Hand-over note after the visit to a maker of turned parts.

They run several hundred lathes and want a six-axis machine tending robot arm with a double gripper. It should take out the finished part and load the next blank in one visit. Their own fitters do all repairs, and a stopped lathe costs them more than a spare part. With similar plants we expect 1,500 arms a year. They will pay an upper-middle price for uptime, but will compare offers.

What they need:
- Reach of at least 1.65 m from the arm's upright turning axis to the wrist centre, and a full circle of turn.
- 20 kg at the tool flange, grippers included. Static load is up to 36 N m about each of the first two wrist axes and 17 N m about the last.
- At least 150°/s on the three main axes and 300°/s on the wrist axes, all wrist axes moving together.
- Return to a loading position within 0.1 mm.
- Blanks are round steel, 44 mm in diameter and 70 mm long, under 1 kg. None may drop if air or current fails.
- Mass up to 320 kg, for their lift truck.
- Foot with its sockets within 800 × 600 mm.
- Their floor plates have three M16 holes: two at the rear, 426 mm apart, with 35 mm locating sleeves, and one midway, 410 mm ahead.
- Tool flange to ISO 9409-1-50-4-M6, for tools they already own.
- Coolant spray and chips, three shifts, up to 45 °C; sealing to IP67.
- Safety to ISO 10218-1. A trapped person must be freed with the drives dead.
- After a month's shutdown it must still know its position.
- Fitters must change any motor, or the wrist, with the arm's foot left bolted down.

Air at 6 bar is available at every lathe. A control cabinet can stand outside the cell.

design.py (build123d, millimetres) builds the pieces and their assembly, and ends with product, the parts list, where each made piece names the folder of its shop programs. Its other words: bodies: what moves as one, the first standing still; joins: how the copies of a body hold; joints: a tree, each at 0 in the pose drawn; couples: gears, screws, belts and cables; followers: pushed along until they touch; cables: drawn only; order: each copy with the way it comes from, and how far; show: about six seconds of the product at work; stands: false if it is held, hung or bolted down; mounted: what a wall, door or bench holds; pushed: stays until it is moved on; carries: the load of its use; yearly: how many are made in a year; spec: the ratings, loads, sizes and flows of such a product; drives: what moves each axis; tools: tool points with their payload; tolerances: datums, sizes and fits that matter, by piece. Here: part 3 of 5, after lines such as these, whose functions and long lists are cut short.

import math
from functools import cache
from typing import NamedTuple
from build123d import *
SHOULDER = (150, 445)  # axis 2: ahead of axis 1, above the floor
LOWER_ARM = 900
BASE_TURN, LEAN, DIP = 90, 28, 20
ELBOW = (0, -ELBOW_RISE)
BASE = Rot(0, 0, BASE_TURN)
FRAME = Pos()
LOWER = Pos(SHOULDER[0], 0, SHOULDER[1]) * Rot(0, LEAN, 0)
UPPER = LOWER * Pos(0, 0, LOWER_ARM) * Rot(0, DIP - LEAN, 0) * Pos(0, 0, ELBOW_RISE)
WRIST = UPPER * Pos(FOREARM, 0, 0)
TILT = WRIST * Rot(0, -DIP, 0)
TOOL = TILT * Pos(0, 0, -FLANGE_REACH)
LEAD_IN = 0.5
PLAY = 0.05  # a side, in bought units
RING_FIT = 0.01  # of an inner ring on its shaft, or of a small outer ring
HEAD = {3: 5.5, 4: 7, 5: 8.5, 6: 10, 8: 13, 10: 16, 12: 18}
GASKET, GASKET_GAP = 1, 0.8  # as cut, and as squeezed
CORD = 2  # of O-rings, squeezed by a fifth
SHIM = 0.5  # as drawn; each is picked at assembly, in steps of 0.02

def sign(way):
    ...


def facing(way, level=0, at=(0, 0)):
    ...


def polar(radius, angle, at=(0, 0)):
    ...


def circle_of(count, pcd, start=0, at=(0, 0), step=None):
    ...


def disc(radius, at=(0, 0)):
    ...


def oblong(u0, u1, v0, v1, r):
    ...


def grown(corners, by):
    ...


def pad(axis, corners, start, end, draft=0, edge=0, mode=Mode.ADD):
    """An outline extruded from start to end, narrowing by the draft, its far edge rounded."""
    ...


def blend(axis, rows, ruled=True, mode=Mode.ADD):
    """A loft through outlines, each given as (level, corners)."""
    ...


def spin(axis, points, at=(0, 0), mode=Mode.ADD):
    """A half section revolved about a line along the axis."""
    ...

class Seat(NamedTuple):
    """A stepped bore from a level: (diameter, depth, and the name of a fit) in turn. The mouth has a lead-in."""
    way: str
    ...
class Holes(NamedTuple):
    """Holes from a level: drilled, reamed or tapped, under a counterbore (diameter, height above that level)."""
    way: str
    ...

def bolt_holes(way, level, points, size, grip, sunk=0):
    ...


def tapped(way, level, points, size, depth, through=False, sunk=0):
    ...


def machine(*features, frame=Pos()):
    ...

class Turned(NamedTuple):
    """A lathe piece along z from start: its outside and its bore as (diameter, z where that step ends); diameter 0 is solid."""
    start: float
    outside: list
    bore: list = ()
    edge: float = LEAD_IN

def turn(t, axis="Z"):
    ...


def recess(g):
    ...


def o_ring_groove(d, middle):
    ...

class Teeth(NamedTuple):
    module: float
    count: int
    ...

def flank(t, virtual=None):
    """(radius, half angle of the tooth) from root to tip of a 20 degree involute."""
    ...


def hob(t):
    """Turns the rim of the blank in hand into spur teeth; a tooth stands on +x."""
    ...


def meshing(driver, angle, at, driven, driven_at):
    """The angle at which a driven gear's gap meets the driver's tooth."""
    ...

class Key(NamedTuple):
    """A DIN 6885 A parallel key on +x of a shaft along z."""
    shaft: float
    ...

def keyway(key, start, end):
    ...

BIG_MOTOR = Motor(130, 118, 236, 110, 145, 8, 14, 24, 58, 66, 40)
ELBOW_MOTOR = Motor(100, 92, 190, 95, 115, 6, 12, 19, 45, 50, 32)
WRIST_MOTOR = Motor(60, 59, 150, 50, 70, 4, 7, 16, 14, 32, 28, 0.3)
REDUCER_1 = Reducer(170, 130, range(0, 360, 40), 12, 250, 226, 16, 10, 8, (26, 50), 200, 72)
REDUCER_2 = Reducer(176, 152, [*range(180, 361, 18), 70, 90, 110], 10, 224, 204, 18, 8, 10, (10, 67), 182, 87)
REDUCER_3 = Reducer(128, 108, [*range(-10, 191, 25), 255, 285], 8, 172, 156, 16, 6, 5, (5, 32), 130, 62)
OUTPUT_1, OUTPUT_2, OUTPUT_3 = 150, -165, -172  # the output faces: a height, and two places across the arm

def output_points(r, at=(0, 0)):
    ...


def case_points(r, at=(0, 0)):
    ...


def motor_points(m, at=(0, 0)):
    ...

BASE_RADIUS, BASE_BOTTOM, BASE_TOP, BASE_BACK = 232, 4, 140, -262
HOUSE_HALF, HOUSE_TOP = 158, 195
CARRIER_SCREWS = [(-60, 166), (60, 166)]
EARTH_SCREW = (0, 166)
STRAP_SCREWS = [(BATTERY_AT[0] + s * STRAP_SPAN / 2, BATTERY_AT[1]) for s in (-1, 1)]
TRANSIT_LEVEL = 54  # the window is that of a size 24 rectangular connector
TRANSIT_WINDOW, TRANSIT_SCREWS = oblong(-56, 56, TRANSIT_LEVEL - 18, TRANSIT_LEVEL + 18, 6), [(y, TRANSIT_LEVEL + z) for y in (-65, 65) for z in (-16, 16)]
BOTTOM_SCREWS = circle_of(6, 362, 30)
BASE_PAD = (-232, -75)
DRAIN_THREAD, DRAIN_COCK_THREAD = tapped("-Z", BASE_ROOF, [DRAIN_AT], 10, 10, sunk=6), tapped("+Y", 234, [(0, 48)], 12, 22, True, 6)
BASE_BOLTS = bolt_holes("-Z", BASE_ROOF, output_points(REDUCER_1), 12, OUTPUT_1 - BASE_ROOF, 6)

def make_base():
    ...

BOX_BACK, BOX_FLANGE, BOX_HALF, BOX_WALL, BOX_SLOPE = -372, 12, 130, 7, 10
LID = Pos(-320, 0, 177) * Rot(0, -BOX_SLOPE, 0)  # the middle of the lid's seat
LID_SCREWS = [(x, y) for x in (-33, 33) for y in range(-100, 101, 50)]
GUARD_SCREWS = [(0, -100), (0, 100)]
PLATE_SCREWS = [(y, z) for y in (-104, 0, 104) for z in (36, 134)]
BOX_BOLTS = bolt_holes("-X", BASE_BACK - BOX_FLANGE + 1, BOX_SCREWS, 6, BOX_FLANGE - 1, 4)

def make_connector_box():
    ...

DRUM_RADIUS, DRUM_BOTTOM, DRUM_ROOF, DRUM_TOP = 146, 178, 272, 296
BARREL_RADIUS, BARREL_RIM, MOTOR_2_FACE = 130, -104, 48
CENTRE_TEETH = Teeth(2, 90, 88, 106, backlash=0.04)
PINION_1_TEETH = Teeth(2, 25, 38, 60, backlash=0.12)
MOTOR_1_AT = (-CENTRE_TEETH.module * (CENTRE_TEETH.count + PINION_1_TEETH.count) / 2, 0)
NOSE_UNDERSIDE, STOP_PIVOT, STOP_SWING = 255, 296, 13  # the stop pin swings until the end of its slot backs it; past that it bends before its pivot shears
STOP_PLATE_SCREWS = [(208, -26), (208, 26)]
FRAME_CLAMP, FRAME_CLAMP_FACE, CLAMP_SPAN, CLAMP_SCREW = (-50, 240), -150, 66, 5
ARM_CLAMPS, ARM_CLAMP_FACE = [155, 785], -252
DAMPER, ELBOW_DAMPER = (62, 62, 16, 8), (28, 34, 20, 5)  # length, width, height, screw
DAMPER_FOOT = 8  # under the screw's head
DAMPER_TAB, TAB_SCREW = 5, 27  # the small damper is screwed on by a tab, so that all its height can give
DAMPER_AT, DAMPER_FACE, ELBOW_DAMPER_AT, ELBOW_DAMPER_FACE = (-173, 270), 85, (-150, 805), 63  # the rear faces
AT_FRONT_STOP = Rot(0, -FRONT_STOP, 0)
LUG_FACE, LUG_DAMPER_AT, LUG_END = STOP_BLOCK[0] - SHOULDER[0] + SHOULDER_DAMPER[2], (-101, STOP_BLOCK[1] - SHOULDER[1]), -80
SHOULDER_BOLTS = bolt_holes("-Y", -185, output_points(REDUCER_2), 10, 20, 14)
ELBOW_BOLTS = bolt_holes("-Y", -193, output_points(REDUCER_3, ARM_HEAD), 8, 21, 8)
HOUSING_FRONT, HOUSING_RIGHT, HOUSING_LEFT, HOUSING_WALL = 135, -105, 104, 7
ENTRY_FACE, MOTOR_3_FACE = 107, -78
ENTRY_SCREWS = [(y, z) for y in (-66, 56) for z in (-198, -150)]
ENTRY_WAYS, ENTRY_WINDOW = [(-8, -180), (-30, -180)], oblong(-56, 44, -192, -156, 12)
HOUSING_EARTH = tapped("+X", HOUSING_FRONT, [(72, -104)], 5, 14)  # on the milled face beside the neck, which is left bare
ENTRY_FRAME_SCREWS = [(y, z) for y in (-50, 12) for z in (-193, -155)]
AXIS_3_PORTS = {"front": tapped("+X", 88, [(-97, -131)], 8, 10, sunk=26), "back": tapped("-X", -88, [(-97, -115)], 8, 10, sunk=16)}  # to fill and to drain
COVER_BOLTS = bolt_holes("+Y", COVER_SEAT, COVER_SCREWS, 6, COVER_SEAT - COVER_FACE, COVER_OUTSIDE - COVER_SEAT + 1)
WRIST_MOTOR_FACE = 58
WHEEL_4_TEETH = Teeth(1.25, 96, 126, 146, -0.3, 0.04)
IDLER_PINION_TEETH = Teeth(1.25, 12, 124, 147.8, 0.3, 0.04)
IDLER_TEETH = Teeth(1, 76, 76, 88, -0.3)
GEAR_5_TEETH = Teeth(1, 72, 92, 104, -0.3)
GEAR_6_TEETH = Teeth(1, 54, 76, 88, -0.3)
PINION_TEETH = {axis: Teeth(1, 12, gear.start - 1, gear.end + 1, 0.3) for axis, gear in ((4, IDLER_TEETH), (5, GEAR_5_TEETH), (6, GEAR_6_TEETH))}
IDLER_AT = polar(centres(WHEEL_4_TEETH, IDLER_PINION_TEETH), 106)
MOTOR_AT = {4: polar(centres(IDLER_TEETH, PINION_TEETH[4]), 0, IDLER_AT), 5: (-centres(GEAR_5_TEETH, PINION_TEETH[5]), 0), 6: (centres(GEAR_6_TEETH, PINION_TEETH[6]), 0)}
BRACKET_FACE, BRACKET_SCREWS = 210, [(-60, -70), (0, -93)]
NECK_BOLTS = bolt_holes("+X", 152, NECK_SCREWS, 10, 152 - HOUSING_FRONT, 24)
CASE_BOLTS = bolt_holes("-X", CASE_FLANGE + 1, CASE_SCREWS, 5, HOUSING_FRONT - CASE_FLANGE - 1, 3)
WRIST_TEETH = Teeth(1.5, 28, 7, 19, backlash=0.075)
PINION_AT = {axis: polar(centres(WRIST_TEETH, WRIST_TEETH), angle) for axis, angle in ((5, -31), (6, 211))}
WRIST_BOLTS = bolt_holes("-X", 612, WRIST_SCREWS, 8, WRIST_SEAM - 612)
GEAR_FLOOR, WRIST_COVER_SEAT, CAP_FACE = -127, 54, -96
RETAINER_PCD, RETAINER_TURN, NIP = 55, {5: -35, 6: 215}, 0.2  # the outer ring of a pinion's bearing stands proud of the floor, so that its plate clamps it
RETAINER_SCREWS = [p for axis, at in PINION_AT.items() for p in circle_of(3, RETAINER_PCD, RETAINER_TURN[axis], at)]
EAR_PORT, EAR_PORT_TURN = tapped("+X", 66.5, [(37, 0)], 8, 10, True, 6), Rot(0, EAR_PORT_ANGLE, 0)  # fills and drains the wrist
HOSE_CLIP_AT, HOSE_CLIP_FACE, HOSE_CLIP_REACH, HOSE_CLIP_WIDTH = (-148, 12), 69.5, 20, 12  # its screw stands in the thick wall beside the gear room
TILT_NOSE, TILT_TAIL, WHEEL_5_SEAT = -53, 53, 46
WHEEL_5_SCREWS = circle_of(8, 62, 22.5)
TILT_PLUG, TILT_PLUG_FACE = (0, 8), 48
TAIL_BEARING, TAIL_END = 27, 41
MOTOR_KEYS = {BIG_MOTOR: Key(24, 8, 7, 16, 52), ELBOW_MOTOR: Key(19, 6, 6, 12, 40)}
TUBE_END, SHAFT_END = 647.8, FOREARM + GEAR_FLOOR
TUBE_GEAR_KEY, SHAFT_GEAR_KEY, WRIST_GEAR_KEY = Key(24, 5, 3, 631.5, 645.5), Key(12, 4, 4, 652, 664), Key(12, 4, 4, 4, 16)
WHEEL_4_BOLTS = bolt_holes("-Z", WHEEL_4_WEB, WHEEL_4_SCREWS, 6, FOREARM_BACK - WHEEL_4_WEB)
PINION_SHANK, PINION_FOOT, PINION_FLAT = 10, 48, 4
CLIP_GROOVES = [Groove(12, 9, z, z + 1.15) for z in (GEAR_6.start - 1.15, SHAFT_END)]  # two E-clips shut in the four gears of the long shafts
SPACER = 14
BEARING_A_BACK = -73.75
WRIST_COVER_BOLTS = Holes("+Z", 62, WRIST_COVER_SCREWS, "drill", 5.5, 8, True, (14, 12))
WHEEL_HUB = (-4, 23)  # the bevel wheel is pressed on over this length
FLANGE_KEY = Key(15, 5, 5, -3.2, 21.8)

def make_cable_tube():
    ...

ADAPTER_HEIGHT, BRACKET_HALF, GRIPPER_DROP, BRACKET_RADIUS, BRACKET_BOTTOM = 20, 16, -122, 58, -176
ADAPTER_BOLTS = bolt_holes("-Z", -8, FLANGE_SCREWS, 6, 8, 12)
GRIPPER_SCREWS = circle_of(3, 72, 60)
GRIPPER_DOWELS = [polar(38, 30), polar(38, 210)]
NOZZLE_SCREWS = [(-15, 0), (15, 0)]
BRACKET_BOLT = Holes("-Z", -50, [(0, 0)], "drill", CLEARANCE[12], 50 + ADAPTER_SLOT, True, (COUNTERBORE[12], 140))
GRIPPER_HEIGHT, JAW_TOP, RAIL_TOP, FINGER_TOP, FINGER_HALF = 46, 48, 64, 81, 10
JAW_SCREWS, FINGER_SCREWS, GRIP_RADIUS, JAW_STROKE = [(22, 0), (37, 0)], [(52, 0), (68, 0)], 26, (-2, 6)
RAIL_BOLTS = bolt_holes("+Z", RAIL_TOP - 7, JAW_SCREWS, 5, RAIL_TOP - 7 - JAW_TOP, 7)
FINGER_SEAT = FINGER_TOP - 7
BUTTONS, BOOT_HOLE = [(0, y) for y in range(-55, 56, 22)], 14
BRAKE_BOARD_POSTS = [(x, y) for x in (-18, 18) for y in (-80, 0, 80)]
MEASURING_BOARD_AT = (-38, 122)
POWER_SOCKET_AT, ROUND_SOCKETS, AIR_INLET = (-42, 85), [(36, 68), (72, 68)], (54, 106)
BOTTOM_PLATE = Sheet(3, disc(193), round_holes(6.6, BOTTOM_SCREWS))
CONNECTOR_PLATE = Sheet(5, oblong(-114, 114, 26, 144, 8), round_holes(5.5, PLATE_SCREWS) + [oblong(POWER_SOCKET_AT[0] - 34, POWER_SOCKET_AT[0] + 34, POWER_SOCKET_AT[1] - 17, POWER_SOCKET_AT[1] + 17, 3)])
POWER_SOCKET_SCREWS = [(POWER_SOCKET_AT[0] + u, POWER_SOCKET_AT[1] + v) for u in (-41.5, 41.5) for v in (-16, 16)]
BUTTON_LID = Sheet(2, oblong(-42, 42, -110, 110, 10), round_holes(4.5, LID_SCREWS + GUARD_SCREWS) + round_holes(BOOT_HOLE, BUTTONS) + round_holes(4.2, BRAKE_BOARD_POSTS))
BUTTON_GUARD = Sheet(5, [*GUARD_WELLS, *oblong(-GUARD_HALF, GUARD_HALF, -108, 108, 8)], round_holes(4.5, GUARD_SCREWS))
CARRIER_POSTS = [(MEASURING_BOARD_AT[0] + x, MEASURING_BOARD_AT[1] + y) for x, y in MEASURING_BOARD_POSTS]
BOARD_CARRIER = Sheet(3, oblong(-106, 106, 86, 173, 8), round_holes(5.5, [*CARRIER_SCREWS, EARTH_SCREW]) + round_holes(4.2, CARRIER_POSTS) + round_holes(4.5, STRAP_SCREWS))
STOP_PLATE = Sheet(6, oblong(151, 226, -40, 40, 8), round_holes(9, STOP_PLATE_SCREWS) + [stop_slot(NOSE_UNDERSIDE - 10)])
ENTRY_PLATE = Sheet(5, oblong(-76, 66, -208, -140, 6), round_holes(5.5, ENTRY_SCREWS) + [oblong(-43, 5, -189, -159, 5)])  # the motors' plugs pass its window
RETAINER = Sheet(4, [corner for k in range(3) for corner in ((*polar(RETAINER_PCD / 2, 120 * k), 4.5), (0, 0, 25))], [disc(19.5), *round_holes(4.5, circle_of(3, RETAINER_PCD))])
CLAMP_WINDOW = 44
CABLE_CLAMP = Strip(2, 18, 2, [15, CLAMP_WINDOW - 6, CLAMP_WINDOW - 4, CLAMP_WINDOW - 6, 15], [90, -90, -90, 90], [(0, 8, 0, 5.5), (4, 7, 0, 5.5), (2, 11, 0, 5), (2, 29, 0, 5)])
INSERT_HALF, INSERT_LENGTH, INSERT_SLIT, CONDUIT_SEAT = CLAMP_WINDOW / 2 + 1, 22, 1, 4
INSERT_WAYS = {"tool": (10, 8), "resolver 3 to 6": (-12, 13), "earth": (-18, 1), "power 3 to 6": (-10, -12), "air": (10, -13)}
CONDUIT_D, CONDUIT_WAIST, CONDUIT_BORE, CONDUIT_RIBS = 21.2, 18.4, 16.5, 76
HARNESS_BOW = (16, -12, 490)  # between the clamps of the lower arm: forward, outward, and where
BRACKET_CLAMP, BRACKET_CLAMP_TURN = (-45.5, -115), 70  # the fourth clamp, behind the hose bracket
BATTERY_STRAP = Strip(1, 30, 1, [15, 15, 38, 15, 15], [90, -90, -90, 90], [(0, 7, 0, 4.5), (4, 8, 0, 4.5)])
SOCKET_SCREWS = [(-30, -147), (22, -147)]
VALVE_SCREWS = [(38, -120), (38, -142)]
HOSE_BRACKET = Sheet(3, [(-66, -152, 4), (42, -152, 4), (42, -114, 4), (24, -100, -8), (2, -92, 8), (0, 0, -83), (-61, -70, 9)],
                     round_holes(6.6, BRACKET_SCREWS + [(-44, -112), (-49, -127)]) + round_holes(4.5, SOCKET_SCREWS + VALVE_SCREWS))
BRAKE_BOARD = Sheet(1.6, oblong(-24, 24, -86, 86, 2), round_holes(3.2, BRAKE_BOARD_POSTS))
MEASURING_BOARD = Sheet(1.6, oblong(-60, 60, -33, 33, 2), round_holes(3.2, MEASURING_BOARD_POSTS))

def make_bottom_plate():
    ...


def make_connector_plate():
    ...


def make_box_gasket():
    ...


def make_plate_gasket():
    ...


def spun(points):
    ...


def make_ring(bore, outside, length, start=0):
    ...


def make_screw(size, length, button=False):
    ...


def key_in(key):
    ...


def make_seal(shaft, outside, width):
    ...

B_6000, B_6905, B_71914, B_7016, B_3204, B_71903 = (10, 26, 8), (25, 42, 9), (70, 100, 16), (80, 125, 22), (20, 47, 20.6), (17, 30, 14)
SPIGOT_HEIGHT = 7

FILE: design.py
def motor_sockets(m):
    """Where the power and the resolver lead plug in, and the way that the sockets look."""
    if m is ELBOW_MOTOR:
        return [(x, 0, -m.length - 10) for x in (-12, 12)], (0, 0, -1)
    return [(m.body / 2 + 10, side * m.body / 6.5, -0.9 * m.length) for side in (-1, 1)], (1, 0, 0)


@cache
def make_motor_case(m):
    """The flange lies on z = 0 and the shaft points to +z."""
    half, corner, cap, room = m.body / 2, m.pcd / 2 - HEAD[m.screw] / 2 - 1, -0.8 * m.length, 0.42 * m.body
    flat = corner * math.sqrt(2) - half
    octagon = [(*(Vector(half - 2, side * (flat - 1)).rotate(Axis.Z, turn_)).to_tuple()[:2], 2) for turn_ in range(0, 360, 90) for side in (-1, 1)]
    sockets, look = motor_sockets(m)
    with BuildPart() as p:
        pad("Z", oblong(-m.flange / 2, m.flange / 2, -m.flange / 2, m.flange / 2, m.flange / 12), -m.plate, 0)
        pad("Z", grown(octagon, -0.6), cap, -m.plate)
        pad("Z", octagon, cap, -m.length, edge=1.5)
        if m is BIG_MOTOR:
            with PolarLocations(half - 0.6, 4), Locations([(0, y, (cap - m.plate) / 2) for y in range(-24, 25, 8)]):
                Box(2.4, 3.5, -cap - m.plate - 12, mode=Mode.SUBTRACT)
        turn(Turned(0, [(m.spigot - 0.02, SPIGOT_HEIGHT)]))
        recess(o_ring_groove(m.bore, SPIGOT_HEIGHT / 2))
        add([Solid.make_cylinder(8, 14, Plane(at, z_dir=-Vector(look))) for at in sockets])
        journal = m.shaft / 2 + PLAY
        spin("Z", [(0, SPIGOT_HEIGHT), (m.seal / 2, SPIGOT_HEIGHT), (m.seal / 2, 0), (journal, 0), (journal, -m.plate - 4), (room, -m.plate - 4), (room, -0.58 * m.length), (journal, -0.58 * m.length),
                   (journal, -0.64 * m.length), (room, -0.64 * m.length), (room, 11 - m.length), (0, 11 - m.length)], mode=Mode.SUBTRACT)
        machine(motor_bolts(m))
    return p.part


def make_motor_seal(m):
    return make_seal(m.shaft, m.seal, SPIGOT_HEIGHT)


def motor_bolts(m):
    return bolt_holes("-Z", -m.plate, motor_points(m), m.screw, m.plate)


@cache
def make_rotor(m):
    r, front, back = m.shaft / 2, -m.plate - 4 - PLAY, -0.58 * m.length + PLAY
    with BuildPart() as p:
        spin("Z", [(0, m.shaft_length), (r - 0.5, m.shaft_length), (r, m.shaft_length - 0.5), (r, front), (r + 3, front), (r + 3, front - 5), (m.rotor / 2, front - 5), (m.rotor / 2, back + 5),
                   (r + 3, back + 5), (r + 3, back), (r, back), (r, -0.91 * m.length), (0, -0.91 * m.length)])
        if m in MOTOR_KEYS:
            machine(MOTOR_KEYS[m].seat)
        else:
            foot = PINION_FOOT - WRIST_MOTOR_FACE
            machine(Seat("+Z", m.shaft_length, (0, 0), [(PINION_SHANK, m.shaft_length - foot)]))
            pad("Z", oblong(PINION_FLAT + 0.02, PINION_SHANK / 2 + 1, -4, 4, 0.2), foot, foot + 5.5)
    return p.part


SLEEVES = {"Damper sleeve": (DAMPER[3], DAMPER_FOOT), "Elbow damper sleeve": (ELBOW_DAMPER[3], DAMPER_TAB)}


def make_damper_sleeve(screw, length):
    """The screw is tightened on it, not on the rubber."""
    return make_ring(screw + 0.3, 1.4 * screw, length)


def make_stator(m):
    return make_ring(m.rotor + 1, 0.84 * m.body, 0.58 * m.length - m.plate - 12, 4 - 0.58 * m.length)


def make_brake(m):
    return make_ring(m.shaft + 0.4, 0.84 * m.body, 0.15 * m.length, -0.79 * m.length)


def make_resolver(m):
    return make_ring(m.shaft + 0.6, 0.84 * m.body, 0.08 * m.length, -0.9 * m.length)


def reducer_core(r, play):
    """The line between case and carrier, with the two main bearings as ribs."""
    mouth, waist = r.output / 2 + play, min(r.output, r.pilot - 24) / 2 + play
    ribs = [p for z in (30, r.back - 14) for p in ((waist, z - play), (waist + 5, z - play), (waist + 5, z + 8 + play), (waist, z + 8 + play))]
    return [(mouth, 25 + play), *([(waist, 25 + play)] if waist < mouth else []), *ribs, (waist, r.back)]


def case_bolts(r):
    if r is REDUCER_1:
        return bolt_holes("-Z", r.flange[0], case_points(r), r.case_screw, r.flange[1] - r.flange[0])
    sunk = r.case_screw + 1
    return bolt_holes("-Z", r.front + sunk, case_points(r), r.case_screw, r.flange[1] - r.front - sunk, sunk)


def output_threads(r):
    return tapped("-Z", 0, output_points(r), r.output_screw, 2 * r.output_screw)


def make_reducer_case(r):
    pilot = r.pilot / 2 - 0.01
    nose = [(pilot, r.front), (pilot, r.flange[0])] if r.flange[0] > r.front else []
    with BuildPart() as p:
        spin("Z", [(r.output / 2 + PLAY, r.front), *nose, (r.case / 2, r.flange[0], 1), (r.case / 2, r.flange[1], 1), (pilot, r.flange[1]), (pilot, r.back - 1), (pilot - 1, r.back), *reducer_core(r, PLAY)[::-1]])
        recess(o_ring_groove(r.pilot, r.flange[1] + 6))
        machine(case_bolts(r))
    return p.part


CENTRE_SLEEVE = [(42, 44), (42, 52), (45, 52), (45, 60), (42, 60)]
FACE_RING = 100  # keeps the oil of axis 1 from the screws in the base
SUN_STEM = {REDUCER_2.output: 22, REDUCER_3.output: 30}


def make_reducer_carrier(r):
    if r is REDUCER_1:
        inside = [(42 + PLAY, r.back), *[(x + PLAY, z + (PLAY if z == 60 else -PLAY)) for x, z in CENTRE_SLEEVE[::-1]], (35, 44 - PLAY), (35, 0)]
    else:
        inside = [(SUN_STEM[r.output] / 2 + 0.5, r.back), (SUN_STEM[r.output] / 2 + 0.5, 18), (0, 18), (0, 0)]
    with BuildPart() as p:
        spin("Z", [(r.output / 2 - 0.6, 0), (r.output / 2 - 0.01, 0.6), *[(x - 0.01, z) for x, z in reducer_core(r, 0)], *inside])
        machine(output_threads(r)._replace(through=True))
        if r is REDUCER_1:
            spin("Z", [((FACE_RING + CORD) / 2 + side * 0.7 * CORD, z) for side, z in ((-1, 0), (1, 0), (1, 0.8 * CORD), (-1, 0.8 * CORD))], mode=Mode.SUBTRACT)
    return p.part


def make_centre_gear():
    t = CENTRE_TEETH
    with BuildPart() as p:
        spin("Z", [(34, 44), *CENTRE_SLEEVE, (42, t.start), (t.tip / 2, t.start), (t.tip / 2, t.end), (34, t.end)])
        hob(t)
    return p.part


GEAR_SCREW, GEAR_SCREW_AT = 6, 22  # the length of an input gear's M6 set screw, and its distance from the motor's flange

def input_gear_thread(m):
    return tapped("+Y", m.shaft / 2 + GEAR_SCREW, [(0, GEAR_SCREW_AT)], 6, GEAR_SCREW + 0.5, True)


def make_input_gear(r, m, reach):
    """The reducer's sun gear slides onto the motor's keyed shaft up to its end, and a set screw keeps it there: z = 0 is the motor's flange, reach the reducer's output face."""
    stem, hub, end = SUN_STEM[r.output], max(m.shaft + 11, SUN_STEM[r.output]), reach - 20
    sun = Teeth(1.25, int(stem / 1.25) - 2, end - 14, end)
    steps = [(hub, m.shaft_length + 8), (stem, sun.start), (sun.tip, end)] if hub > stem else [(hub, sun.start), (sun.tip, end)]
    with BuildPart() as p:
        turn(Turned(9, steps, [(m.shaft + 0.02, m.shaft_length), (0, end)]))
        hob(sun)
        keyway(MOTOR_KEYS[m], 9, m.shaft_length)
        machine(input_gear_thread(m))
    return p.part


# The hypoid sets are lapped in pairs, and a shim behind each wheel sets its backlash to 0.02. The pinions are cylindrical, and the wheels' teeth are those that they generate
class Hypoid(NamedTuple):
    pinion: int
    wheel: int
    lead: float  # negative for a left hand
    taper: float  # of half a pinion's tooth, in radians a millimetre


HYPOID = {5: Hypoid(5, 50, 36, 0.11), 6: Hypoid(6, 49, -66, 0.09)}
HYPOID_RADII, HYPOID_HEAD, HYPOID_FACE, HYPOID_RING = (4.6, 6, 7.6), (-92, -76), 40.9, (39, 52)  # the pinion's root, pitch line and tip
PINION_TURN = {axis: -meshing(WRIST_TEETH, 0, (0, 0), WRIST_TEETH, at) for axis, at in PINION_AT.items()}
WHEEL_TURN = {5: -DIP, 6: DIP + 90}
WHEEL_5_BOLTS = bolt_holes("+Z", 52, WHEEL_5_SCREWS, 5, 52 - WHEEL_5_SEAT, 6)
BEVEL_KEY = Key(20, 6, 6, 48, 60)


def pinion_end(axis):
    return WRIST_TEETH.end + (SPACER if axis == 5 else 0)


def pinion_thread(axis):
    return tapped("+Z", pinion_end(axis) - 0.5, [(0, 0)], 5, 10)


def pinion_key(axis):
    return WRIST_GEAR_KEY._replace(start=pinion_end(axis) - 15, end=pinion_end(axis) - 3)


def half_tooth(h, radius):
    return math.pi / 2 / h.pinion - h.taper * (radius - HYPOID_RADII[1])


def make_hypoid_pinion(axis):
    """z = 0 is the back of its bearing; the head points to -z."""
    h, (tip, neck), rim = HYPOID[axis], HYPOID_HEAD, []
    step = 360 / h.pinion
    for k in range(h.pinion):
        up, down, after = ([polar(r, k * step + turn_ + side * math.degrees(half_tooth(h, r))) for r in HYPOID_RADII] for turn_, side in ((0, -1), (0, 1), (step, -1)))
        rim += [Edge.make_three_point_arc(*points) for points in (up, (up[-1], polar(HYPOID_RADII[-1], k * step), down[-1]), down)] + [Edge.make_line(down[0], after[0])]
    with BuildPart() as p:
        turn(Turned(neck, [(16, -22.6), (26, -B_3204[2] - SHIM), (20, -0.3), (12, pinion_end(axis) - 0.5)], edge=0.3))
        add(Solid.extrude_linear_with_rotation(Pos(0, 0, tip) * Face(Wire(rim)), (0, 0, 0), (0, 0, neck - tip), 360 * (neck - tip) / h.lead))
        machine(pinion_key(axis).seat, pinion_thread(axis))
    return p.part


def hypoid_gap(axis, level):
    """The outline of what one tooth of the pinion sweeps out of its wheel at a level."""
    h, (height, offset) = HYPOID[axis], map(abs, PINION_AT[axis])
    hand, ratio, twist = math.copysign(1, h.lead), h.wheel / h.pinion, 2 * math.pi / abs(h.lead)
    phase, tip_at = math.radians(90 + hand * (PINION_TURN[axis] - 90)), GEAR_FLOOR - HYPOID_HEAD[0]
    reach = math.sqrt((HYPOID_RADII[-1] + 0.3) ** 2 - (level - height) ** 2)
    flanks = ([], [])
    for r in (HYPOID_RING[0] - 0.5, 41, 44, 48, HYPOID_RING[1] + 0.5):
        swept = []
        for across in (reach * k / 60 for k in range(-60, 61)):
            passing = math.asin((offset + across) / r)
            middle = passing - (math.atan2(across, level - height) - twist * (r * math.cos(passing) + tip_at) - phase) / ratio
            swept += [middle + side * (half_tooth(h, math.hypot(across, level - height)) / ratio + 0.015 / r) for side in (-1, 1)]
        for flank_, limit in zip(flanks, (min, max)):
            flank_.append(Vector(*polar(r, 180 - hand * math.degrees(limit(swept)) - WHEEL_TURN[axis]), level))
    return Wire([*(Edge.make_spline(points) for points in flanks), *(Edge.make_line(flanks[0][k], flanks[1][k]) for k in (0, -1))])


def make_hypoid_wheel(axis):
    """z runs outward along axis 5; the teeth look inward."""
    (inner, outer), bore = HYPOID_RING, 10 - RING_FIT
    hub = [(12.2, 75), (12.5 + RING_FIT / 2, 74.7), (12.5 + RING_FIT / 2, 60 - SHIM), (16, 60 - SHIM), (16, 58)] if axis == 5 else [(bore, 62), (14, 62), (14, 58)]
    web = [(inner, WHEEL_5_SEAT), (25.98, WHEEL_5_SEAT), (25.98, 42), (0, 42), (0, 75)] if axis == 5 else [(inner, 49), (13.5, 49), (13.5, 47 + SHIM), (bore + 0.3, 47 + SHIM), (bore, 47.3 + SHIM)]
    gap = Solid.make_loft([hypoid_gap(axis, HYPOID_FACE + depth) for depth in (-0.1, 0.7, 1.5, 2.2, 2.85)])
    with BuildPart() as p:
        spin("Z", [*hub, (outer, 58), (outer, HYPOID_FACE), (inner, HYPOID_FACE), *web])
        with PolarLocations(0, HYPOID[axis].wheel):
            add(gap, mode=Mode.SUBTRACT)
        machine(WHEEL_5_BOLTS) if axis == 5 else keyway(BEVEL_KEY, 47, 62)
    return p.part


BEVEL_MODULE, BEVEL_COUNTS, BEVEL_FACE = 2, (16, 24), 9  # a lapped pair; a shim behind each gear sets the backlash to 0.02
BEVEL_THREAD = tapped("+Z", -BEARING_A_BACK - 0.3, [(0, 0)], 6, 11)


def bevel_teeth(count, mate, phase):
    """Straight teeth that run toward the apex at z = 0, and the cone that carries them."""
    cone, reach = math.atan2(count, mate), BEVEL_MODULE * math.hypot(count, mate) / 2
    back, toe = reach * math.tan(cone), 1 - BEVEL_FACE / reach
    side = flank(Teeth(BEVEL_MODULE, count, 0, 0, backlash=0.01), count / math.cos(cone))
    side.insert(0, (side[0][0] - 0.4, side[0][1]))

    def on_cone(r, angle):
        return Vector(*polar(r * math.cos(cone), angle / math.cos(cone)), reach * math.cos(cone) + (back - r) * math.sin(cone))

    heel = [on_cone(r, -a) for r, a in side] + [on_cone(r, a) for r, a in side[::-1]]
    normal = Vector(math.sin(cone), 0, math.cos(cone))
    heel = [q * (reach / q.dot(normal)) for q in heel]
    tooth = Solid.make_loft([Wire.make_polygon(heel), Wire.make_polygon([q * toe for q in heel])], True)
    root = on_cone(side[1][0], 0)
    add([Rot(0, 0, phase + 360 * k / count) * tooth for k in range(count)])
    return (root.X * (toe - 0.01), root.Z * (toe - 0.01)), (root.X * 1.01, root.Z * 1.01)


def make_bevel_pinion():
    with BuildPart() as p:
        toe, heel = bevel_teeth(*BEVEL_COUNTS, 0)
        end, seat = BEVEL_THREAD.level, 10 + RING_FIT / 2
        spin("Z", [(0, toe[1]), toe, heel, (13, heel[1] + 1.5), (13, 32 - SHIM), (seat, 32 - SHIM), (seat, 61.2), (seat - 0.3, 61.5), (7.5, 61.5), (7.5, end - 0.4), (7.1, end), (0, end)])
        machine(BEVEL_KEY.seat, BEVEL_THREAD)
    return p.part


def make_bevel_wheel():
    """It stands by its own sleeve in the tail bearing, so that the flange's shaft finds it centred."""
    (mouth, floor), sleeve, end = WHEEL_HUB, B_71903[0] / 2 + RING_FIT / 2, TAIL_END - 0.3
    with BuildPart() as p:
        toe, heel = bevel_teeth(*BEVEL_COUNTS[::-1], 180 / BEVEL_COUNTS[1])
        spin("Z", [(8, mouth), (13, mouth), (13, 12), (toe[0] - 1, 12), toe, heel, (heel[0] - 2, 21), (11.5, 21), (11.5, TAIL_BEARING - 1), (10.3, TAIL_BEARING - 1), (10.3, TAIL_BEARING),
                   (sleeve, TAIL_BEARING), (sleeve, end - 0.4), (sleeve - 0.4, end), (6.05, end), (6.05, floor), (7.5, floor), (7.5, mouth + LEAD_IN)])
        keyway(FLANGE_KEY, mouth, floor)
    return p.part


# A pneumatic three-jaw gripper of size 80: z = 0 is its mounting face, and a jaw lies on +x.
GRIPPER_BOLTS = bolt_holes("+Z", 34, GRIPPER_SCREWS, 6, 34, 13)
GRIPPER_PORT, PORT_TURNS, SENSOR_SLOT = tapped("+X", 45, [(0, 13)], 5, 6), [Rot(0, 0, angle) for angle in (85, 35)], 60  # one port closes it, the other opens it
JAW_THREADS, JAW_TURNS = tapped("+Z", JAW_TOP, JAW_SCREWS, 5, 9), [Rot(0, 0, angle) for angle in (0, 120, 240)]
HOLDER_THREADS = tapped("+X", 43, [(-6, 12), (6, 12)], 3, 6)  # a sensor holder lies in a recess under each jaw
HOLDER_BOLTS = bolt_holes("+X", HOLDER_THREADS.level + 5, HOLDER_THREADS.points, 3, 5)


def jaw_blocks(play, travel=(0, 0)):
    """The base jaw's head, its wings, and the lug that the piston's wedge moves."""
    for x0, x1, half, z0, z1 in ((15, 45, 7, 33, JAW_TOP), (15, 45, 10, 33, 39), (20, 28, 5, 26, 34)):
        reach = (x1 + travel[1] + (8 if play and half > 5 else 0)) - (x0 + travel[0])
        yield Solid.make_box(reach, 2 * (half + play), z1 - z0 + 2 * play, Plane((x0 + travel[0], -half - play, z0 - play)))


@cache
def make_gripper_body():
    with BuildPart() as p:
        spin("Z", [(0, 0), (46, 0), (46, 25), (48, 26), (48, GRIPPER_HEIGHT - 2), (46, GRIPPER_HEIGHT), (11, GRIPPER_HEIGHT), (11, GRIPPER_HEIGHT + 1), (0, GRIPPER_HEIGHT + 1)])
        add([jaw * block for jaw in JAW_TURNS for block in jaw_blocks(0.03, JAW_STROKE)], mode=Mode.SUBTRACT)
        with Locations((0, 0, 12)), PolarLocations(47, 3):
            Box(8, 26, 22, mode=Mode.SUBTRACT)
        with Locations((0, 0, 24)), PolarLocations(47, 3, SENSOR_SLOT):
            Box(6, 4, 50, mode=Mode.SUBTRACT)
        machine(GRIPPER_BOLTS, Holes("-Z", 0, GRIPPER_DOWELS + circle_of(2, 76, 90), "ream", 5, 7))
        for port in PORT_TURNS:
            machine(GRIPPER_PORT._replace(sink=(12, 3)), frame=port)
        for jaw in JAW_TURNS:
            machine(HOLDER_THREADS, frame=jaw)
    return p.part


@cache
def make_sensor_holder():
    with BuildPart() as p:
        pad("X", oblong(-12.5, 12.5, 2, 22, 2), HOLDER_THREADS.level, HOLDER_BOLTS.level, edge=0.8)
        machine(HOLDER_BOLTS)
    return p.part


@cache
def make_base_jaw():
    with BuildPart() as p:
        add(list(jaw_blocks(0)))
        machine(JAW_THREADS._replace(through=True))
    return p.part


@cache
def make_fitting(thread, grip, hexagon, nose, length, bore):
    """A socket, cock or push-in fitting: its thread points to -z."""
    with BuildPart() as p:
        spin("Z", [(bore / 2, -grip), (thread / 2, -grip), (thread / 2, 0), (nose / 2, 0), (nose / 2, length - 2), (nose / 2 - 1.2, length), (bore / 2, length)])
        with BuildSketch():
            RegularPolygon(hexagon / 2, 6, major_radius=False)
            Circle(bore / 2, mode=Mode.SUBTRACT)
        extrude(amount=length / 4)
    return p.part


ELBOW_BEND, ELBOW_MOUTH = 11, 20


def make_hose_elbow():
    """Its stem points to -z, its mouth to +y."""
    with BuildPart() as p:
        spin("Z", [(0, -12), (4, -12), (4, 0), (6, 0), (6, ELBOW_BEND + 7, 3), (0, ELBOW_BEND + 7)])
        pad("Y", disc(7, (0, ELBOW_BEND)), -2, ELBOW_MOUTH, edge=1)
        pad("Z", disc(2.5), -12, ELBOW_BEND, mode=Mode.SUBTRACT)
        pad("Y", disc(4, (0, ELBOW_BEND)), -1, ELBOW_MOUTH, mode=Mode.SUBTRACT)
    return p.part


def make_power_socket():
    with BuildPart() as p:
        pad("Z", oblong(-47, 47, -22, 22, 4), 0, 5)
        pad("Z", oblong(-36, 36, -21, 21, 4), 5, 29, edge=1)
        pad("Z", oblong(-32, 32, -15, 15, 3), -14, 0)
        pad("Z", oblong(-32, 32, -17, 17, 3), 18, 30, mode=Mode.SUBTRACT)
        machine(bolt_holes("+Z", 5, [(u - POWER_SOCKET_AT[0], v - POWER_SOCKET_AT[1]) for u, v in POWER_SOCKET_SCREWS], 4, 5))
    return p.part


SIGNAL_THREADS = tapped("+X", BRACKET_FACE, SOCKET_SCREWS, 4, 8, True)
SIGNAL_SOCKET, SOCKET_LENGTH = Pos(BRACKET_FACE - 17, -8, -143) * Rot(-125, 0, 0), 56  # it slants down, so that the cable runs on into it from the clamp


def make_signal_socket():
    with BuildPart() as p:
        pad("X", oblong(-36, 28, -155, -141, 4), BRACKET_FACE, BRACKET_FACE - SIGNAL_THREADS.depth, edge=1)
        add(SIGNAL_SOCKET * spin("Z", [(0, 0), (9, 0), (11, 6), (11, 36), (15, 36, 1), (15, SOCKET_LENGTH - 4, 2), (7, SOCKET_LENGTH), (0, SOCKET_LENGTH)], mode=Mode.PRIVATE))
        machine(SIGNAL_THREADS)
    return p.part


VALVE_THREADS = tapped("+X", BRACKET_FACE, VALVE_SCREWS, 4, 9)
VALVE_INLET = tapped("+Y", 76, [(BRACKET_FACE - 12, -122)], 10, 8)
VALVE_OUTLETS = tapped("-X", BRACKET_FACE - 24, [(40, -117), (54, -117), (68, -117), (47, -130), (61, -130)], 5, 5)


def make_valve_block():
    with BuildPart() as p:
        pad("X", oblong(32, VALVE_INLET.level, -150, -110, 2), BRACKET_FACE, VALVE_OUTLETS.level, edge=1)
        pad("X", oblong(50, 74, -139, -136, 1), BRACKET_FACE - 1, BRACKET_FACE + 1, mode=Mode.SUBTRACT)
        machine(VALVE_THREADS, VALVE_INLET, VALVE_OUTLETS)
    return p.part


NOZZLE_BOLTS = bolt_holes("-Z", BRACKET_BOTTOM - 13, NOZZLE_SCREWS, 4, 13, 5)
NOZZLE_PORTS = [tapped(way, sign(way) * 24, [(0, BRACKET_BOTTOM - 9)], 5, 5) for way in ("-X", "+X")]  # the inlet, and a spare outlet


def make_nozzle():
    with BuildPart() as p:
        pad("Z", oblong(-24, 24, -12, 12, 2), BRACKET_BOTTOM, BRACKET_BOTTOM - 17, edge=1)
        pad("Y", oblong(-18, 18, BRACKET_BOTTOM - 17.5, BRACKET_BOTTOM - 1, 2), -12, -46, edge=1)
        machine(NOZZLE_BOLTS, *[port._replace(through=True) for port in NOZZLE_PORTS])
    return p.part


# Where each cable of the harness passes the transit: across, above its middle, and its diameter.
TRANSIT_WAYS = {"power 2": (-44, -9, 10), "power 1": (-28, -9, 10), "power 3 to 6": (-10, -9, 13), "air": (24, -9, 8), "tool": (42, -9, 14),
                "resolver 1": (-44, 9, 7), "resolver 2": (-28, 9, 7), "resolver 3 to 6": (-10, 9, 11), "earth": (8, 9, 5)}
TRANSIT_THICKNESS = 17
TRANSIT_BOLTS = bolt_holes("-X", BASE_BACK - TRANSIT_THICKNESS, TRANSIT_SCREWS, 5, TRANSIT_THICKNESS)


def make_cable_transit():
    with BuildPart() as p:
        pad("X", oblong(-73.5, 73.5, TRANSIT_LEVEL - 29, TRANSIT_LEVEL + 29, 4), BASE_BACK, TRANSIT_BOLTS.level, edge=1)
        machine(TRANSIT_BOLTS, *[Holes("-X", TRANSIT_BOLTS.level, [(y, TRANSIT_LEVEL + z)], "drill", d, TRANSIT_THICKNESS, True) for y, z, d in TRANSIT_WAYS.values()])
    return p.part


ENTRY_OUTSIDE, ENTRY_FRAME_THICKNESS = ENTRY_FACE + ENTRY_PLATE.thickness, 12
ENTRY_FRAME_BOLTS = bolt_holes("+X", ENTRY_OUTSIDE + ENTRY_FRAME_THICKNESS, ENTRY_FRAME_SCREWS, 4, ENTRY_FRAME_THICKNESS)


def make_entry_frame():
    """Its halves close round the two cables, which keep their plugs."""
    with BuildPart() as p:
        pad("X", oblong(-56, 18, -199, -149, 4), ENTRY_OUTSIDE, ENTRY_FRAME_BOLTS.level, edge=1)
        machine(ENTRY_FRAME_BOLTS, *[Holes("+X", ENTRY_FRAME_BOLTS.level, [at], "drill", TRANSIT_WAYS[name][2], ENTRY_FRAME_THICKNESS, True) for at, name in zip(ENTRY_WAYS, ("power 3 to 6", "resolver 3 to 6"))])
    return p.part


LUG_THICKNESS, LUG_LENGTH, EARTH_WASHER = 1, 18, 1.2


@cache
def make_earth_lug():
    with BuildPart() as p:
        pad("Z", [(0, 0, 5), (LUG_LENGTH - 3, 0, 3)], 0, LUG_THICKNESS)
        pad("X", disc(3, (0, 3.2)), LUG_LENGTH - 8, LUG_LENGTH)
        pad("Z", disc(2.65), 0, LUG_THICKNESS, mode=Mode.SUBTRACT)
    return p.part


@cache
def make_button_boot():
    """It snaps into the lid from below, with a lip on each side, and its crown stands 0.8 over the button."""
    r, lid = BOOT_HOLE / 2 + 0.3, BUTTON_LID.thickness
    return spun([(r - 1.5, -1), (r + 1.5, -1), (r + 1.5, 0), (r, 0), (r, lid), (r + 0.9, lid), (r + 0.9, lid + 0.5), (r - 0.6, 4.8, 1), (0, 4.8), (0, 3.8), (r - 1.5, 3.8)])


@cache
def make_e_clip():
    with BuildPart() as p:
        with BuildSketch():
            Circle(9.25)
            Circle(CLIP_GROOVES[0].floor / 2, mode=Mode.SUBTRACT)
            Rectangle(10, 7.6, align=(Align.MIN, Align.CENTER), mode=Mode.SUBTRACT)
        extrude(amount=1.1)
    return p.part


def conduit_ring(z, d):
    """The conduit's section at a height of the lower arm, on the bow of the cable in it."""
    (across, out), (forward, outward, middle) = INSERT_WAYS["tool"], HARNESS_BOW
    end = ARM_CLAMPS[0] + INSERT_LENGTH / 2 if z < middle else ARM_CLAMPS[1] - INSERT_LENGTH / 2
    t = max((z - end) / (middle - end), 0)
    bow = t * t * (3 - 2 * t)
    return z, disc(d / 2, (bow * forward - across, ARM_CLAMP_FACE - CLAMP_WINDOW / 2 - out + bow * outward))


def make_conduit():
    start, end = (z + side * (INSERT_LENGTH / 2 - CONDUIT_SEAT) for z, side in zip(ARM_CLAMPS, (1, -1)))
    pitch = (end - start) / (CONDUIT_RIBS + 0.5)
    rib = ((0, CONDUIT_D), (0.5, CONDUIT_D), (0.6, CONDUIT_WAIST), (0.9, CONDUIT_WAIST))
    with BuildPart() as p:
        blend("Z", [conduit_ring(start + (k + part) * pitch, d) for k in range(CONDUIT_RIBS + 1) for part, d in rib][:-2])
        blend("Z", [conduit_ring(start - 1 + k * (end - start + 2) / 20, CONDUIT_BORE) for k in range(21)], mode=Mode.SUBTRACT)
    return p.part


def make_set_screw(length):
    with BuildPart() as p:
        spin("Z", [(0, -length), (2.4, -length), (3, 0.6 - length), (3, 0), (0, 0)])
        with BuildSketch():
            RegularPolygon(1.5, 6, major_radius=False)
        extrude(amount=-0.39 * length, mode=Mode.SUBTRACT)
    return p.part


def make_battery():
    with BuildPart() as p:
        pad("Y", oblong(-19.9, 19.9, 0, 17.9, 4), -16, 16)
        for end in (-1, 1):
            pad("Y", oblong(-21, 21, 0, 20, 4), end * 15.3, end * 27, edge=2)
    return p.part


HOSE_CLIP_BORE, HOSE_CLIP_WALL = 17, 2.5  # its cushion grips the tool's six lines
HOSE_CLIP_EYE = (HOSE_CLIP_REACH, HOSE_CLIP_BORE / 2 + HOSE_CLIP_WALL)


def make_hose_clip():
    half = HOSE_CLIP_WIDTH / 2
    with BuildPart() as p:
        pad("Y", disc(HOSE_CLIP_EYE[1], HOSE_CLIP_EYE), -half, half)
        pad("Z", oblong(-7, HOSE_CLIP_REACH, -half, half, 2), 0, 2)
        pad("Y", disc(HOSE_CLIP_BORE / 2, HOSE_CLIP_EYE), -half - 1, half + 1, mode=Mode.SUBTRACT)
        machine(bolt_holes("+Z", 2, [(0, 0)], 5, 2))
    return p.part


# ---------------------------------------------------------------- where the units sit
def on(frame, way, level=0, at=(0, 0), angle=0):
    return frame * facing(way, level, at).location * Rot(0, 0, angle)


def flat_on(frame, axis, level):
    """The place of a sheet piece whose outline is drawn as seen along that axis; it lies on the positive side of the level (for Y, the negative)."""
    return on(frame, {"X": "+X", "Y": "-Y", "Z": "+Z"}[axis], level)


REDUCER_AT = {1: on(FRAME, "+Z", OUTPUT_1, angle=BASE_TURN), 2: LOWER * Pos(0, OUTPUT_2, 0) * Rot(-90, 0, 0) * Rot(0, 0, 180), 3: LOWER * Pos(0, OUTPUT_3, LOWER_ARM) * Rot(-90, 0, 0) * Rot(0, 0, 180)}
CASE_AT = {1: on(FRAME, "+Z", OUTPUT_1), 2: on(FRAME, "+Y", OUTPUT_2, SHOULDER), 3: on(UPPER, "+Y", OUTPUT_3, ELBOW)}
MOTORS = {1: BIG_MOTOR, 2: BIG_MOTOR, 3: ELBOW_MOTOR, 4: WRIST_MOTOR, 5: WRIST_MOTOR, 6: WRIST_MOTOR}
MOTOR_TURN = {1: -90, 2: 180, 3: 0, 4: 0, 5: -90, 6: -90}  # where the sockets look
MOTOR_PLACE = {1: on(FRAME, "-Z", DRUM_TOP, MOTOR_1_AT, MOTOR_TURN[1]), 2: on(FRAME, "-Y", MOTOR_2_FACE, SHOULDER, MOTOR_TURN[2]), 3: on(UPPER, "-Y", MOTOR_3_FACE, ELBOW),
               **{axis: on(UPPER, "+X", WRIST_MOTOR_FACE, at, MOTOR_TURN[axis]) for axis, at in MOTOR_AT.items()}}
IDLER_ANGLE = meshing(WHEEL_4_TEETH, 0, (0, 0), IDLER_PINION_TEETH, IDLER_AT)
ROTOR_ANGLE = {1: -meshing(CENTRE_TEETH, 0, (0, 0), PINION_1_TEETH, MOTOR_1_AT), 2: 0, 3: 0, 4: meshing(IDLER_TEETH, IDLER_ANGLE, IDLER_AT, PINION_TEETH[4], MOTOR_AT[4]),
               5: meshing(GEAR_5_TEETH, 0, (0, 0), PINION_TEETH[5], MOTOR_AT[5]), 6: meshing(GEAR_6_TEETH, 0, (0, 0), PINION_TEETH[6], MOTOR_AT[6])}
ROTOR_PLACE = {axis: place * Rot(0, 0, ROTOR_ANGLE[axis] - MOTOR_TURN[axis]) for axis, place in MOTOR_PLACE.items()}
PINION_PLACE = {axis: ROTOR_PLACE[axis] * Pos(0, 0, -WRIST_MOTOR_FACE) for axis in MOTOR_AT}
ROLL = on(UPPER, "+X")
IDLER = on(UPPER, "+X", 0, IDLER_AT, IDLER_ANGLE)
HYPOID_SHAFT = {axis: on(WRIST, "-X", GEAR_FLOOR, at, PINION_TURN[axis]) for axis, at in PINION_AT.items()}
SHAFT_GEAR = on(UPPER, "-X", SHAFT_END)
LEFT_HUB, RIGHT_HUB = on(WRIST, "+Y", angle=WHEEL_TURN[5]), on(WRIST, "-Y", angle=WHEEL_TURN[6])
RETAINERS = [on(WRIST, "+X", GEAR_FLOOR - RETAINER.thickness, at, RETAINER_TURN[axis]) for axis, at in PINION_AT.items()]
WRIST_LEFT = on(WRIST, "+Y")
GRIPPERS = [on(TOOL, way, sign(way) * BRACKET_HALF, (0, GRIPPER_DROP), angle) for way, angle in (("-Y", 0), ("+Y", 240))]  # the ports of both look up
JAWS = [gripper * jaw for gripper in GRIPPERS for jaw in JAW_TURNS]
CONNECTORS = flat_on(BASE, "X", BOX_BACK - CONNECTOR_PLATE.thickness)
CARRIER = flat_on(BASE, "X", BASE_BACK - BOARD_CARRIER.thickness)
CARRIER_FACE = BASE_BACK - BOARD_CARRIER.thickness
BRAKE_POST, BOARD_POST, UNION_LENGTH, FITTING_LENGTH = 12, 10, 48, 18
BRAKE_BOARD_PLACE = BASE * LID * Pos(0, 0, BUTTON_LID.thickness - BRAKE_POST - BRAKE_BOARD.thickness)
MEASURING_BOARD_PLACE = on(BASE, "-X", BASE_BACK - BOARD_POST, MEASURING_BOARD_AT)
CLAMP_START = -CLAMP_SPAN / 2 - CABLE_CLAMP.holes[0][1]
CLAMPS = [on(FRAME, "-Y", FRAME_CLAMP_FACE, FRAME_CLAMP, -90), *[on(LOWER, "-Y", ARM_CLAMP_FACE, (0, z)) for z in ARM_CLAMPS], on(UPPER, "-X", BRACKET_FACE, BRACKET_CLAMP, -BRACKET_CLAMP_TURN)]
INSERTS = [clamp * Pos(0, 0, CLAMP_WINDOW / 2) * Rot(-90, 0, angle) for clamp, angle in zip(CLAMPS, (180, 180, 180, 90))]  # z runs with the harness, toward the elbow
DAMPERS = [on(LOWER, way, sign(way) * DAMPER_FACE, DAMPER_AT) for way in ("+X", "-X")] + [on(BASE, "+Z", HOUSE_TOP, BASE_PAD)]
DAMPER_SEATS = [*DAMPERS, on(LOWER * AT_FRONT_STOP, "-X", LUG_FACE, LUG_DAMPER_AT)]
ELBOW_DAMPERS = [on(LOWER, way, sign(way) * ELBOW_DAMPER_FACE, ELBOW_DAMPER_AT, angle) for way, angle in (("+X", 0), ("-X", 180))]
TABS = [p * Pos(0, -TAB_SCREW, 0) for p in ELBOW_DAMPERS]
HOSE_CLIP = on(WRIST, "+Y", HOSE_CLIP_FACE, HOSE_CLIP_AT, 90)


EARTH_POINTS = [on(BASE, "-X", CARRIER_FACE, EARTH_SCREW), on(UPPER, "+X", HOUSING_FRONT, HOUSING_EARTH.points[0], 205)]
GASKET_SHIFT = (GASKET - GASKET_GAP) / 2  # a gasket is drawn as cut, sunk equally into both faces


def heads(frame, holes, above=0):
    """A place over each hole, for a screw's head, a dowel or a fitting."""
    return [on(frame, holes.way, holes.level + sign(holes.way) * above, p) for p in holes.points]


def over(frame, way, level, points):
    return [on(frame, way, level, p) for p in points]


AIR_PORTS = [*[p for gripper in GRIPPERS for port in PORT_TURNS for p in heads(gripper * port, GRIPPER_PORT)], *heads(TOOL, NOZZLE_PORTS[0]), *heads(UPPER, VALVE_OUTLETS)]
ELBOW_PLUGS = [p for port in AXIS_3_PORTS.values() for p in heads(UPPER, port)]
WRIST_PLUGS = [on(TILT, "+X", TILT_PLUG_FACE, TILT_PLUG), *heads(WRIST * EAR_PORT_TURN, EAR_PORT)]
HOSE_ELBOW = heads(UPPER, VALVE_INLET, UNION_LENGTH)[0]
(DRAIN,), (DRAIN_COCK,) = heads(BASE, DRAIN_THREAD), heads(BASE, DRAIN_COCK_THREAD)

# Screws: size, length, button head, and their places.
SCREWS = {
    "Base screw": (12, 50, False, heads(BASE, BASE_BOLTS)),
    "Bottom plate screw": (6, 10, True, over(BASE, "-Z", 8 - BOTTOM_PLATE.thickness, BOTTOM_SCREWS)),
    "Box screw": (6, 20, False, heads(BASE, BOX_BOLTS)),
    "Connector plate screw, thread lock": (5, 14, False, over(BASE, "-X", BOX_BACK - CONNECTOR_PLATE.thickness, PLATE_SCREWS)),
    "Power socket screw, thread lock": (4, 10, False, over(BASE, "-X", BOX_BACK - CONNECTOR_PLATE.thickness - 5, POWER_SOCKET_SCREWS)),
    "Lid screw, thread lock": (4, 10, True, over(BASE * LID, "+Z", BUTTON_LID.thickness, LID_SCREWS)),
    "Guard screw, thread lock": (4, 16, True, over(BASE * LID, "+Z", BUTTON_LID.thickness + BUTTON_GUARD.thickness, GUARD_SCREWS)),
    "Carrier screw": (5, 10, True, over(BASE, "-X", CARRIER_FACE, CARRIER_SCREWS)),
    "Transit screw": (5, 25, False, heads(BASE, TRANSIT_BOLTS)),
    "Base earth screw": (5, 12, False, [EARTH_POINTS[0] * Pos(0, 0, LUG_THICKNESS + EARTH_WASHER)]),
    "Arm earth screw": (5, 14, False, [EARTH_POINTS[1] * Pos(0, 0, LUG_THICKNESS + EARTH_WASHER)]),
    "Strap screw": (4, 10, True, over(BASE, "-X", CARRIER_FACE - BATTERY_STRAP.thickness, STRAP_SCREWS)),

    "Brake board screw, thread lock": (3, 6, False, over(BASE * LID, "-Z", BUTTON_LID.thickness - BRAKE_POST - BRAKE_BOARD.thickness, BRAKE_BOARD_POSTS)),
    "Measuring board screw": (3, 6, False, over(BASE, "-X", BASE_BACK - BOARD_POST - MEASURING_BOARD.thickness, CARRIER_POSTS)),
    "Reducer 1 screw": (10, 40, False, heads(CASE_AT[1], case_bolts(REDUCER_1))),
    "Reducer 2 screw": (8, 65, False, heads(CASE_AT[2], case_bolts(REDUCER_2))),
    "Reducer 3 screw": (6, 35, False, heads(CASE_AT[3], case_bolts(REDUCER_3))),
    "Big motor screw": (8, 25, False, [p for axis in (1, 2) for p in heads(MOTOR_PLACE[axis], motor_bolts(BIG_MOTOR))]),
    "Elbow motor screw, thread lock": (6, 25, False, heads(MOTOR_PLACE[3], motor_bolts(ELBOW_MOTOR))),
    "Wrist motor screw": (4, 14, False, [p for axis in MOTOR_AT for p in heads(MOTOR_PLACE[axis], motor_bolts(WRIST_MOTOR))]),
    "Stop plate screw, thread lock": (8, 16, False, over(FRAME, "-Z", NOSE_UNDERSIDE - STOP_PLATE.thickness, STOP_PLATE_SCREWS)),
    "Shoulder screw, class 10.9": (10, 35, False, heads(LOWER, SHOULDER_BOLTS)),  # tightened to 40 kN, for friction alone carries the peak of axis 2
    "Elbow screw": (8, 35, False, heads(LOWER, ELBOW_BOLTS)),
    **{name: (CLAMP_SCREW, length, False, [c * Pos(s * CLAMP_SPAN / 2, 0, CABLE_CLAMP.thickness) for c in clamps for s in (-1, 1)])
       for name, length, clamps in (("Clamp screw", 10, CLAMPS[:3]), ("Bracket clamp screw, thread lock", 6, CLAMPS[3:]))},
    "Damper screw, thread lock": (8, 20, True, [d * Pos(0, 0, DAMPER_FOOT) for d in DAMPER_SEATS]),
    "Elbow damper screw, thread lock": (5, 12, True, [tab * Pos(0, 0, DAMPER_TAB) for tab in TABS]),
    "Cover screw": (6, 25, False, heads(UPPER, COVER_BOLTS)),
    "Entry plate screw": (5, 14, False, over(UPPER, "+X", ENTRY_OUTSIDE, ENTRY_SCREWS)),
    "Entry frame screw, thread lock": (4, 16, False, heads(UPPER, ENTRY_FRAME_BOLTS)),
    "Neck screw": (10, 35, False, heads(UPPER, NECK_BOLTS)),
    "Gear case screw": (5, 20, False, heads(UPPER, CASE_BOLTS)),
    "Hose bracket screw, thread lock": (6, 12, False, over(UPPER, "+X", BRACKET_FACE + HOSE_BRACKET.thickness, BRACKET_SCREWS)),
    "Fitting screw": (4, 10, True, over(UPPER, "+X", BRACKET_FACE + HOSE_BRACKET.thickness, SOCKET_SCREWS + VALVE_SCREWS)),
    "Forearm wheel screw, thread lock": (6, 20, False, heads(ROLL, WHEEL_4_BOLTS)),
    "Wrist screw": (8, 35, False, heads(UPPER, WRIST_BOLTS)),
    "Retainer screw, thread lock": (4, 12, False, over(WRIST, "-X", GEAR_FLOOR - RETAINER.thickness, RETAINER_SCREWS)),
    "End screw, thread lock": (5, 10, False, [HYPOID_SHAFT[axis] * Pos(0, 0, pinion_end(axis) + 1.2) for axis in (5, 6)]),
    "Flange screw, thread lock": (6, 12, False, [TILT * Pos(0, 0, TAIL_END + 2)]),
    "Bevel screw, thread lock": (6, 12, False, [RIGHT_HUB * Pos(0, 0, 1.6 - BEARING_A_BACK)]),
    "Hypoid wheel screw, thread lock": (5, 14, False, heads(LEFT_HUB, WHEEL_5_BOLTS)),
    "Wrist cover screw": (5, 16, False, heads(WRIST_LEFT, WRIST_COVER_BOLTS)),
    "Hose clip screw": (5, 10, True, [HOSE_CLIP * Pos(0, 0, 2)]),
    "Adapter screw": (6, 16, False, heads(TOOL, ADAPTER_BOLTS)),
    "Bracket screw": (12, 50, False, heads(TOOL, BRACKET_BOLT)),
    "Nozzle screw": (4, 20, False, heads(TOOL, NOZZLE_BOLTS)),
    "Gripper screw": (6, 45, False, [p for g in GRIPPERS for p in heads(g, GRIPPER_BOLTS)]),
    "Sensor holder screw": (3, 10, True, [p for j in JAWS for p in heads(j, HOLDER_BOLTS)]),
    "Rail screw": (5, 16, False, [p for j in JAWS for p in heads(j, RAIL_BOLTS)]),
    "Finger screw": (6, 20, False, [p for j in JAWS for p in over(j, "+Z", FINGER_SEAT, FINGER_SCREWS)]),
}


def screws(name):
    size, length, button, places = SCREWS[name]
    return [place * make_screw(size, length, button) for place in places]


def keyed(*pairs):
    return [place * key_in(key) for place, key in pairs]


if __name__ == "__main__":
    stators, brakes, resolvers = ({m: make(m) for m in set(MOTORS.values())} for make in (make_stator, make_brake, make_resolver))
    assembly = Compound(children=[
        BASE * make_base(),  # Base-1
        BASE * Pos(0, 0, 8 - BOTTOM_PLATE.thickness) * make_bottom_plate(),  # Bottom plate-1
        make_cable_tube(),  # Cable tube-1
        DRAIN * make_fitting(10, 6, 17, 15, FITTING_LENGTH, 6),  # Drain fitting-1
        DRAIN_COCK * make_fitting(12, DRAIN_COCK_THREAD.depth, 17, 15, FITTING_LENGTH, 8),  # Drain cock-1
        BASE * make_connector_box(),  # Connector box-1
        flat_on(BASE, "X", BASE_BACK - GASKET + GASKET_SHIFT) * make_box_gasket(),  # Box gasket-1
        BASE * make_cable_transit(),  # Cable transit-1
        *[p * make_earth_lug() for p in EARTH_POINTS],  # Earth lug
        *[p * make_ring(5.3, 11, EARTH_WASHER, LUG_THICKNESS) for p in EARTH_POINTS],  # Earth washer
        CONNECTORS * make_connector_plate(),  # Connector plate-1
        flat_on(BASE, "X", BOX_BACK - GASKET_SHIFT) * make_plate_gasket(),  # Plate gasket-1
        on(BASE, "-X", BOX_BACK - CONNECTOR_PLATE.thickness, POWER_SOCKET_AT) * make_power_socket(),  # Power socket-1
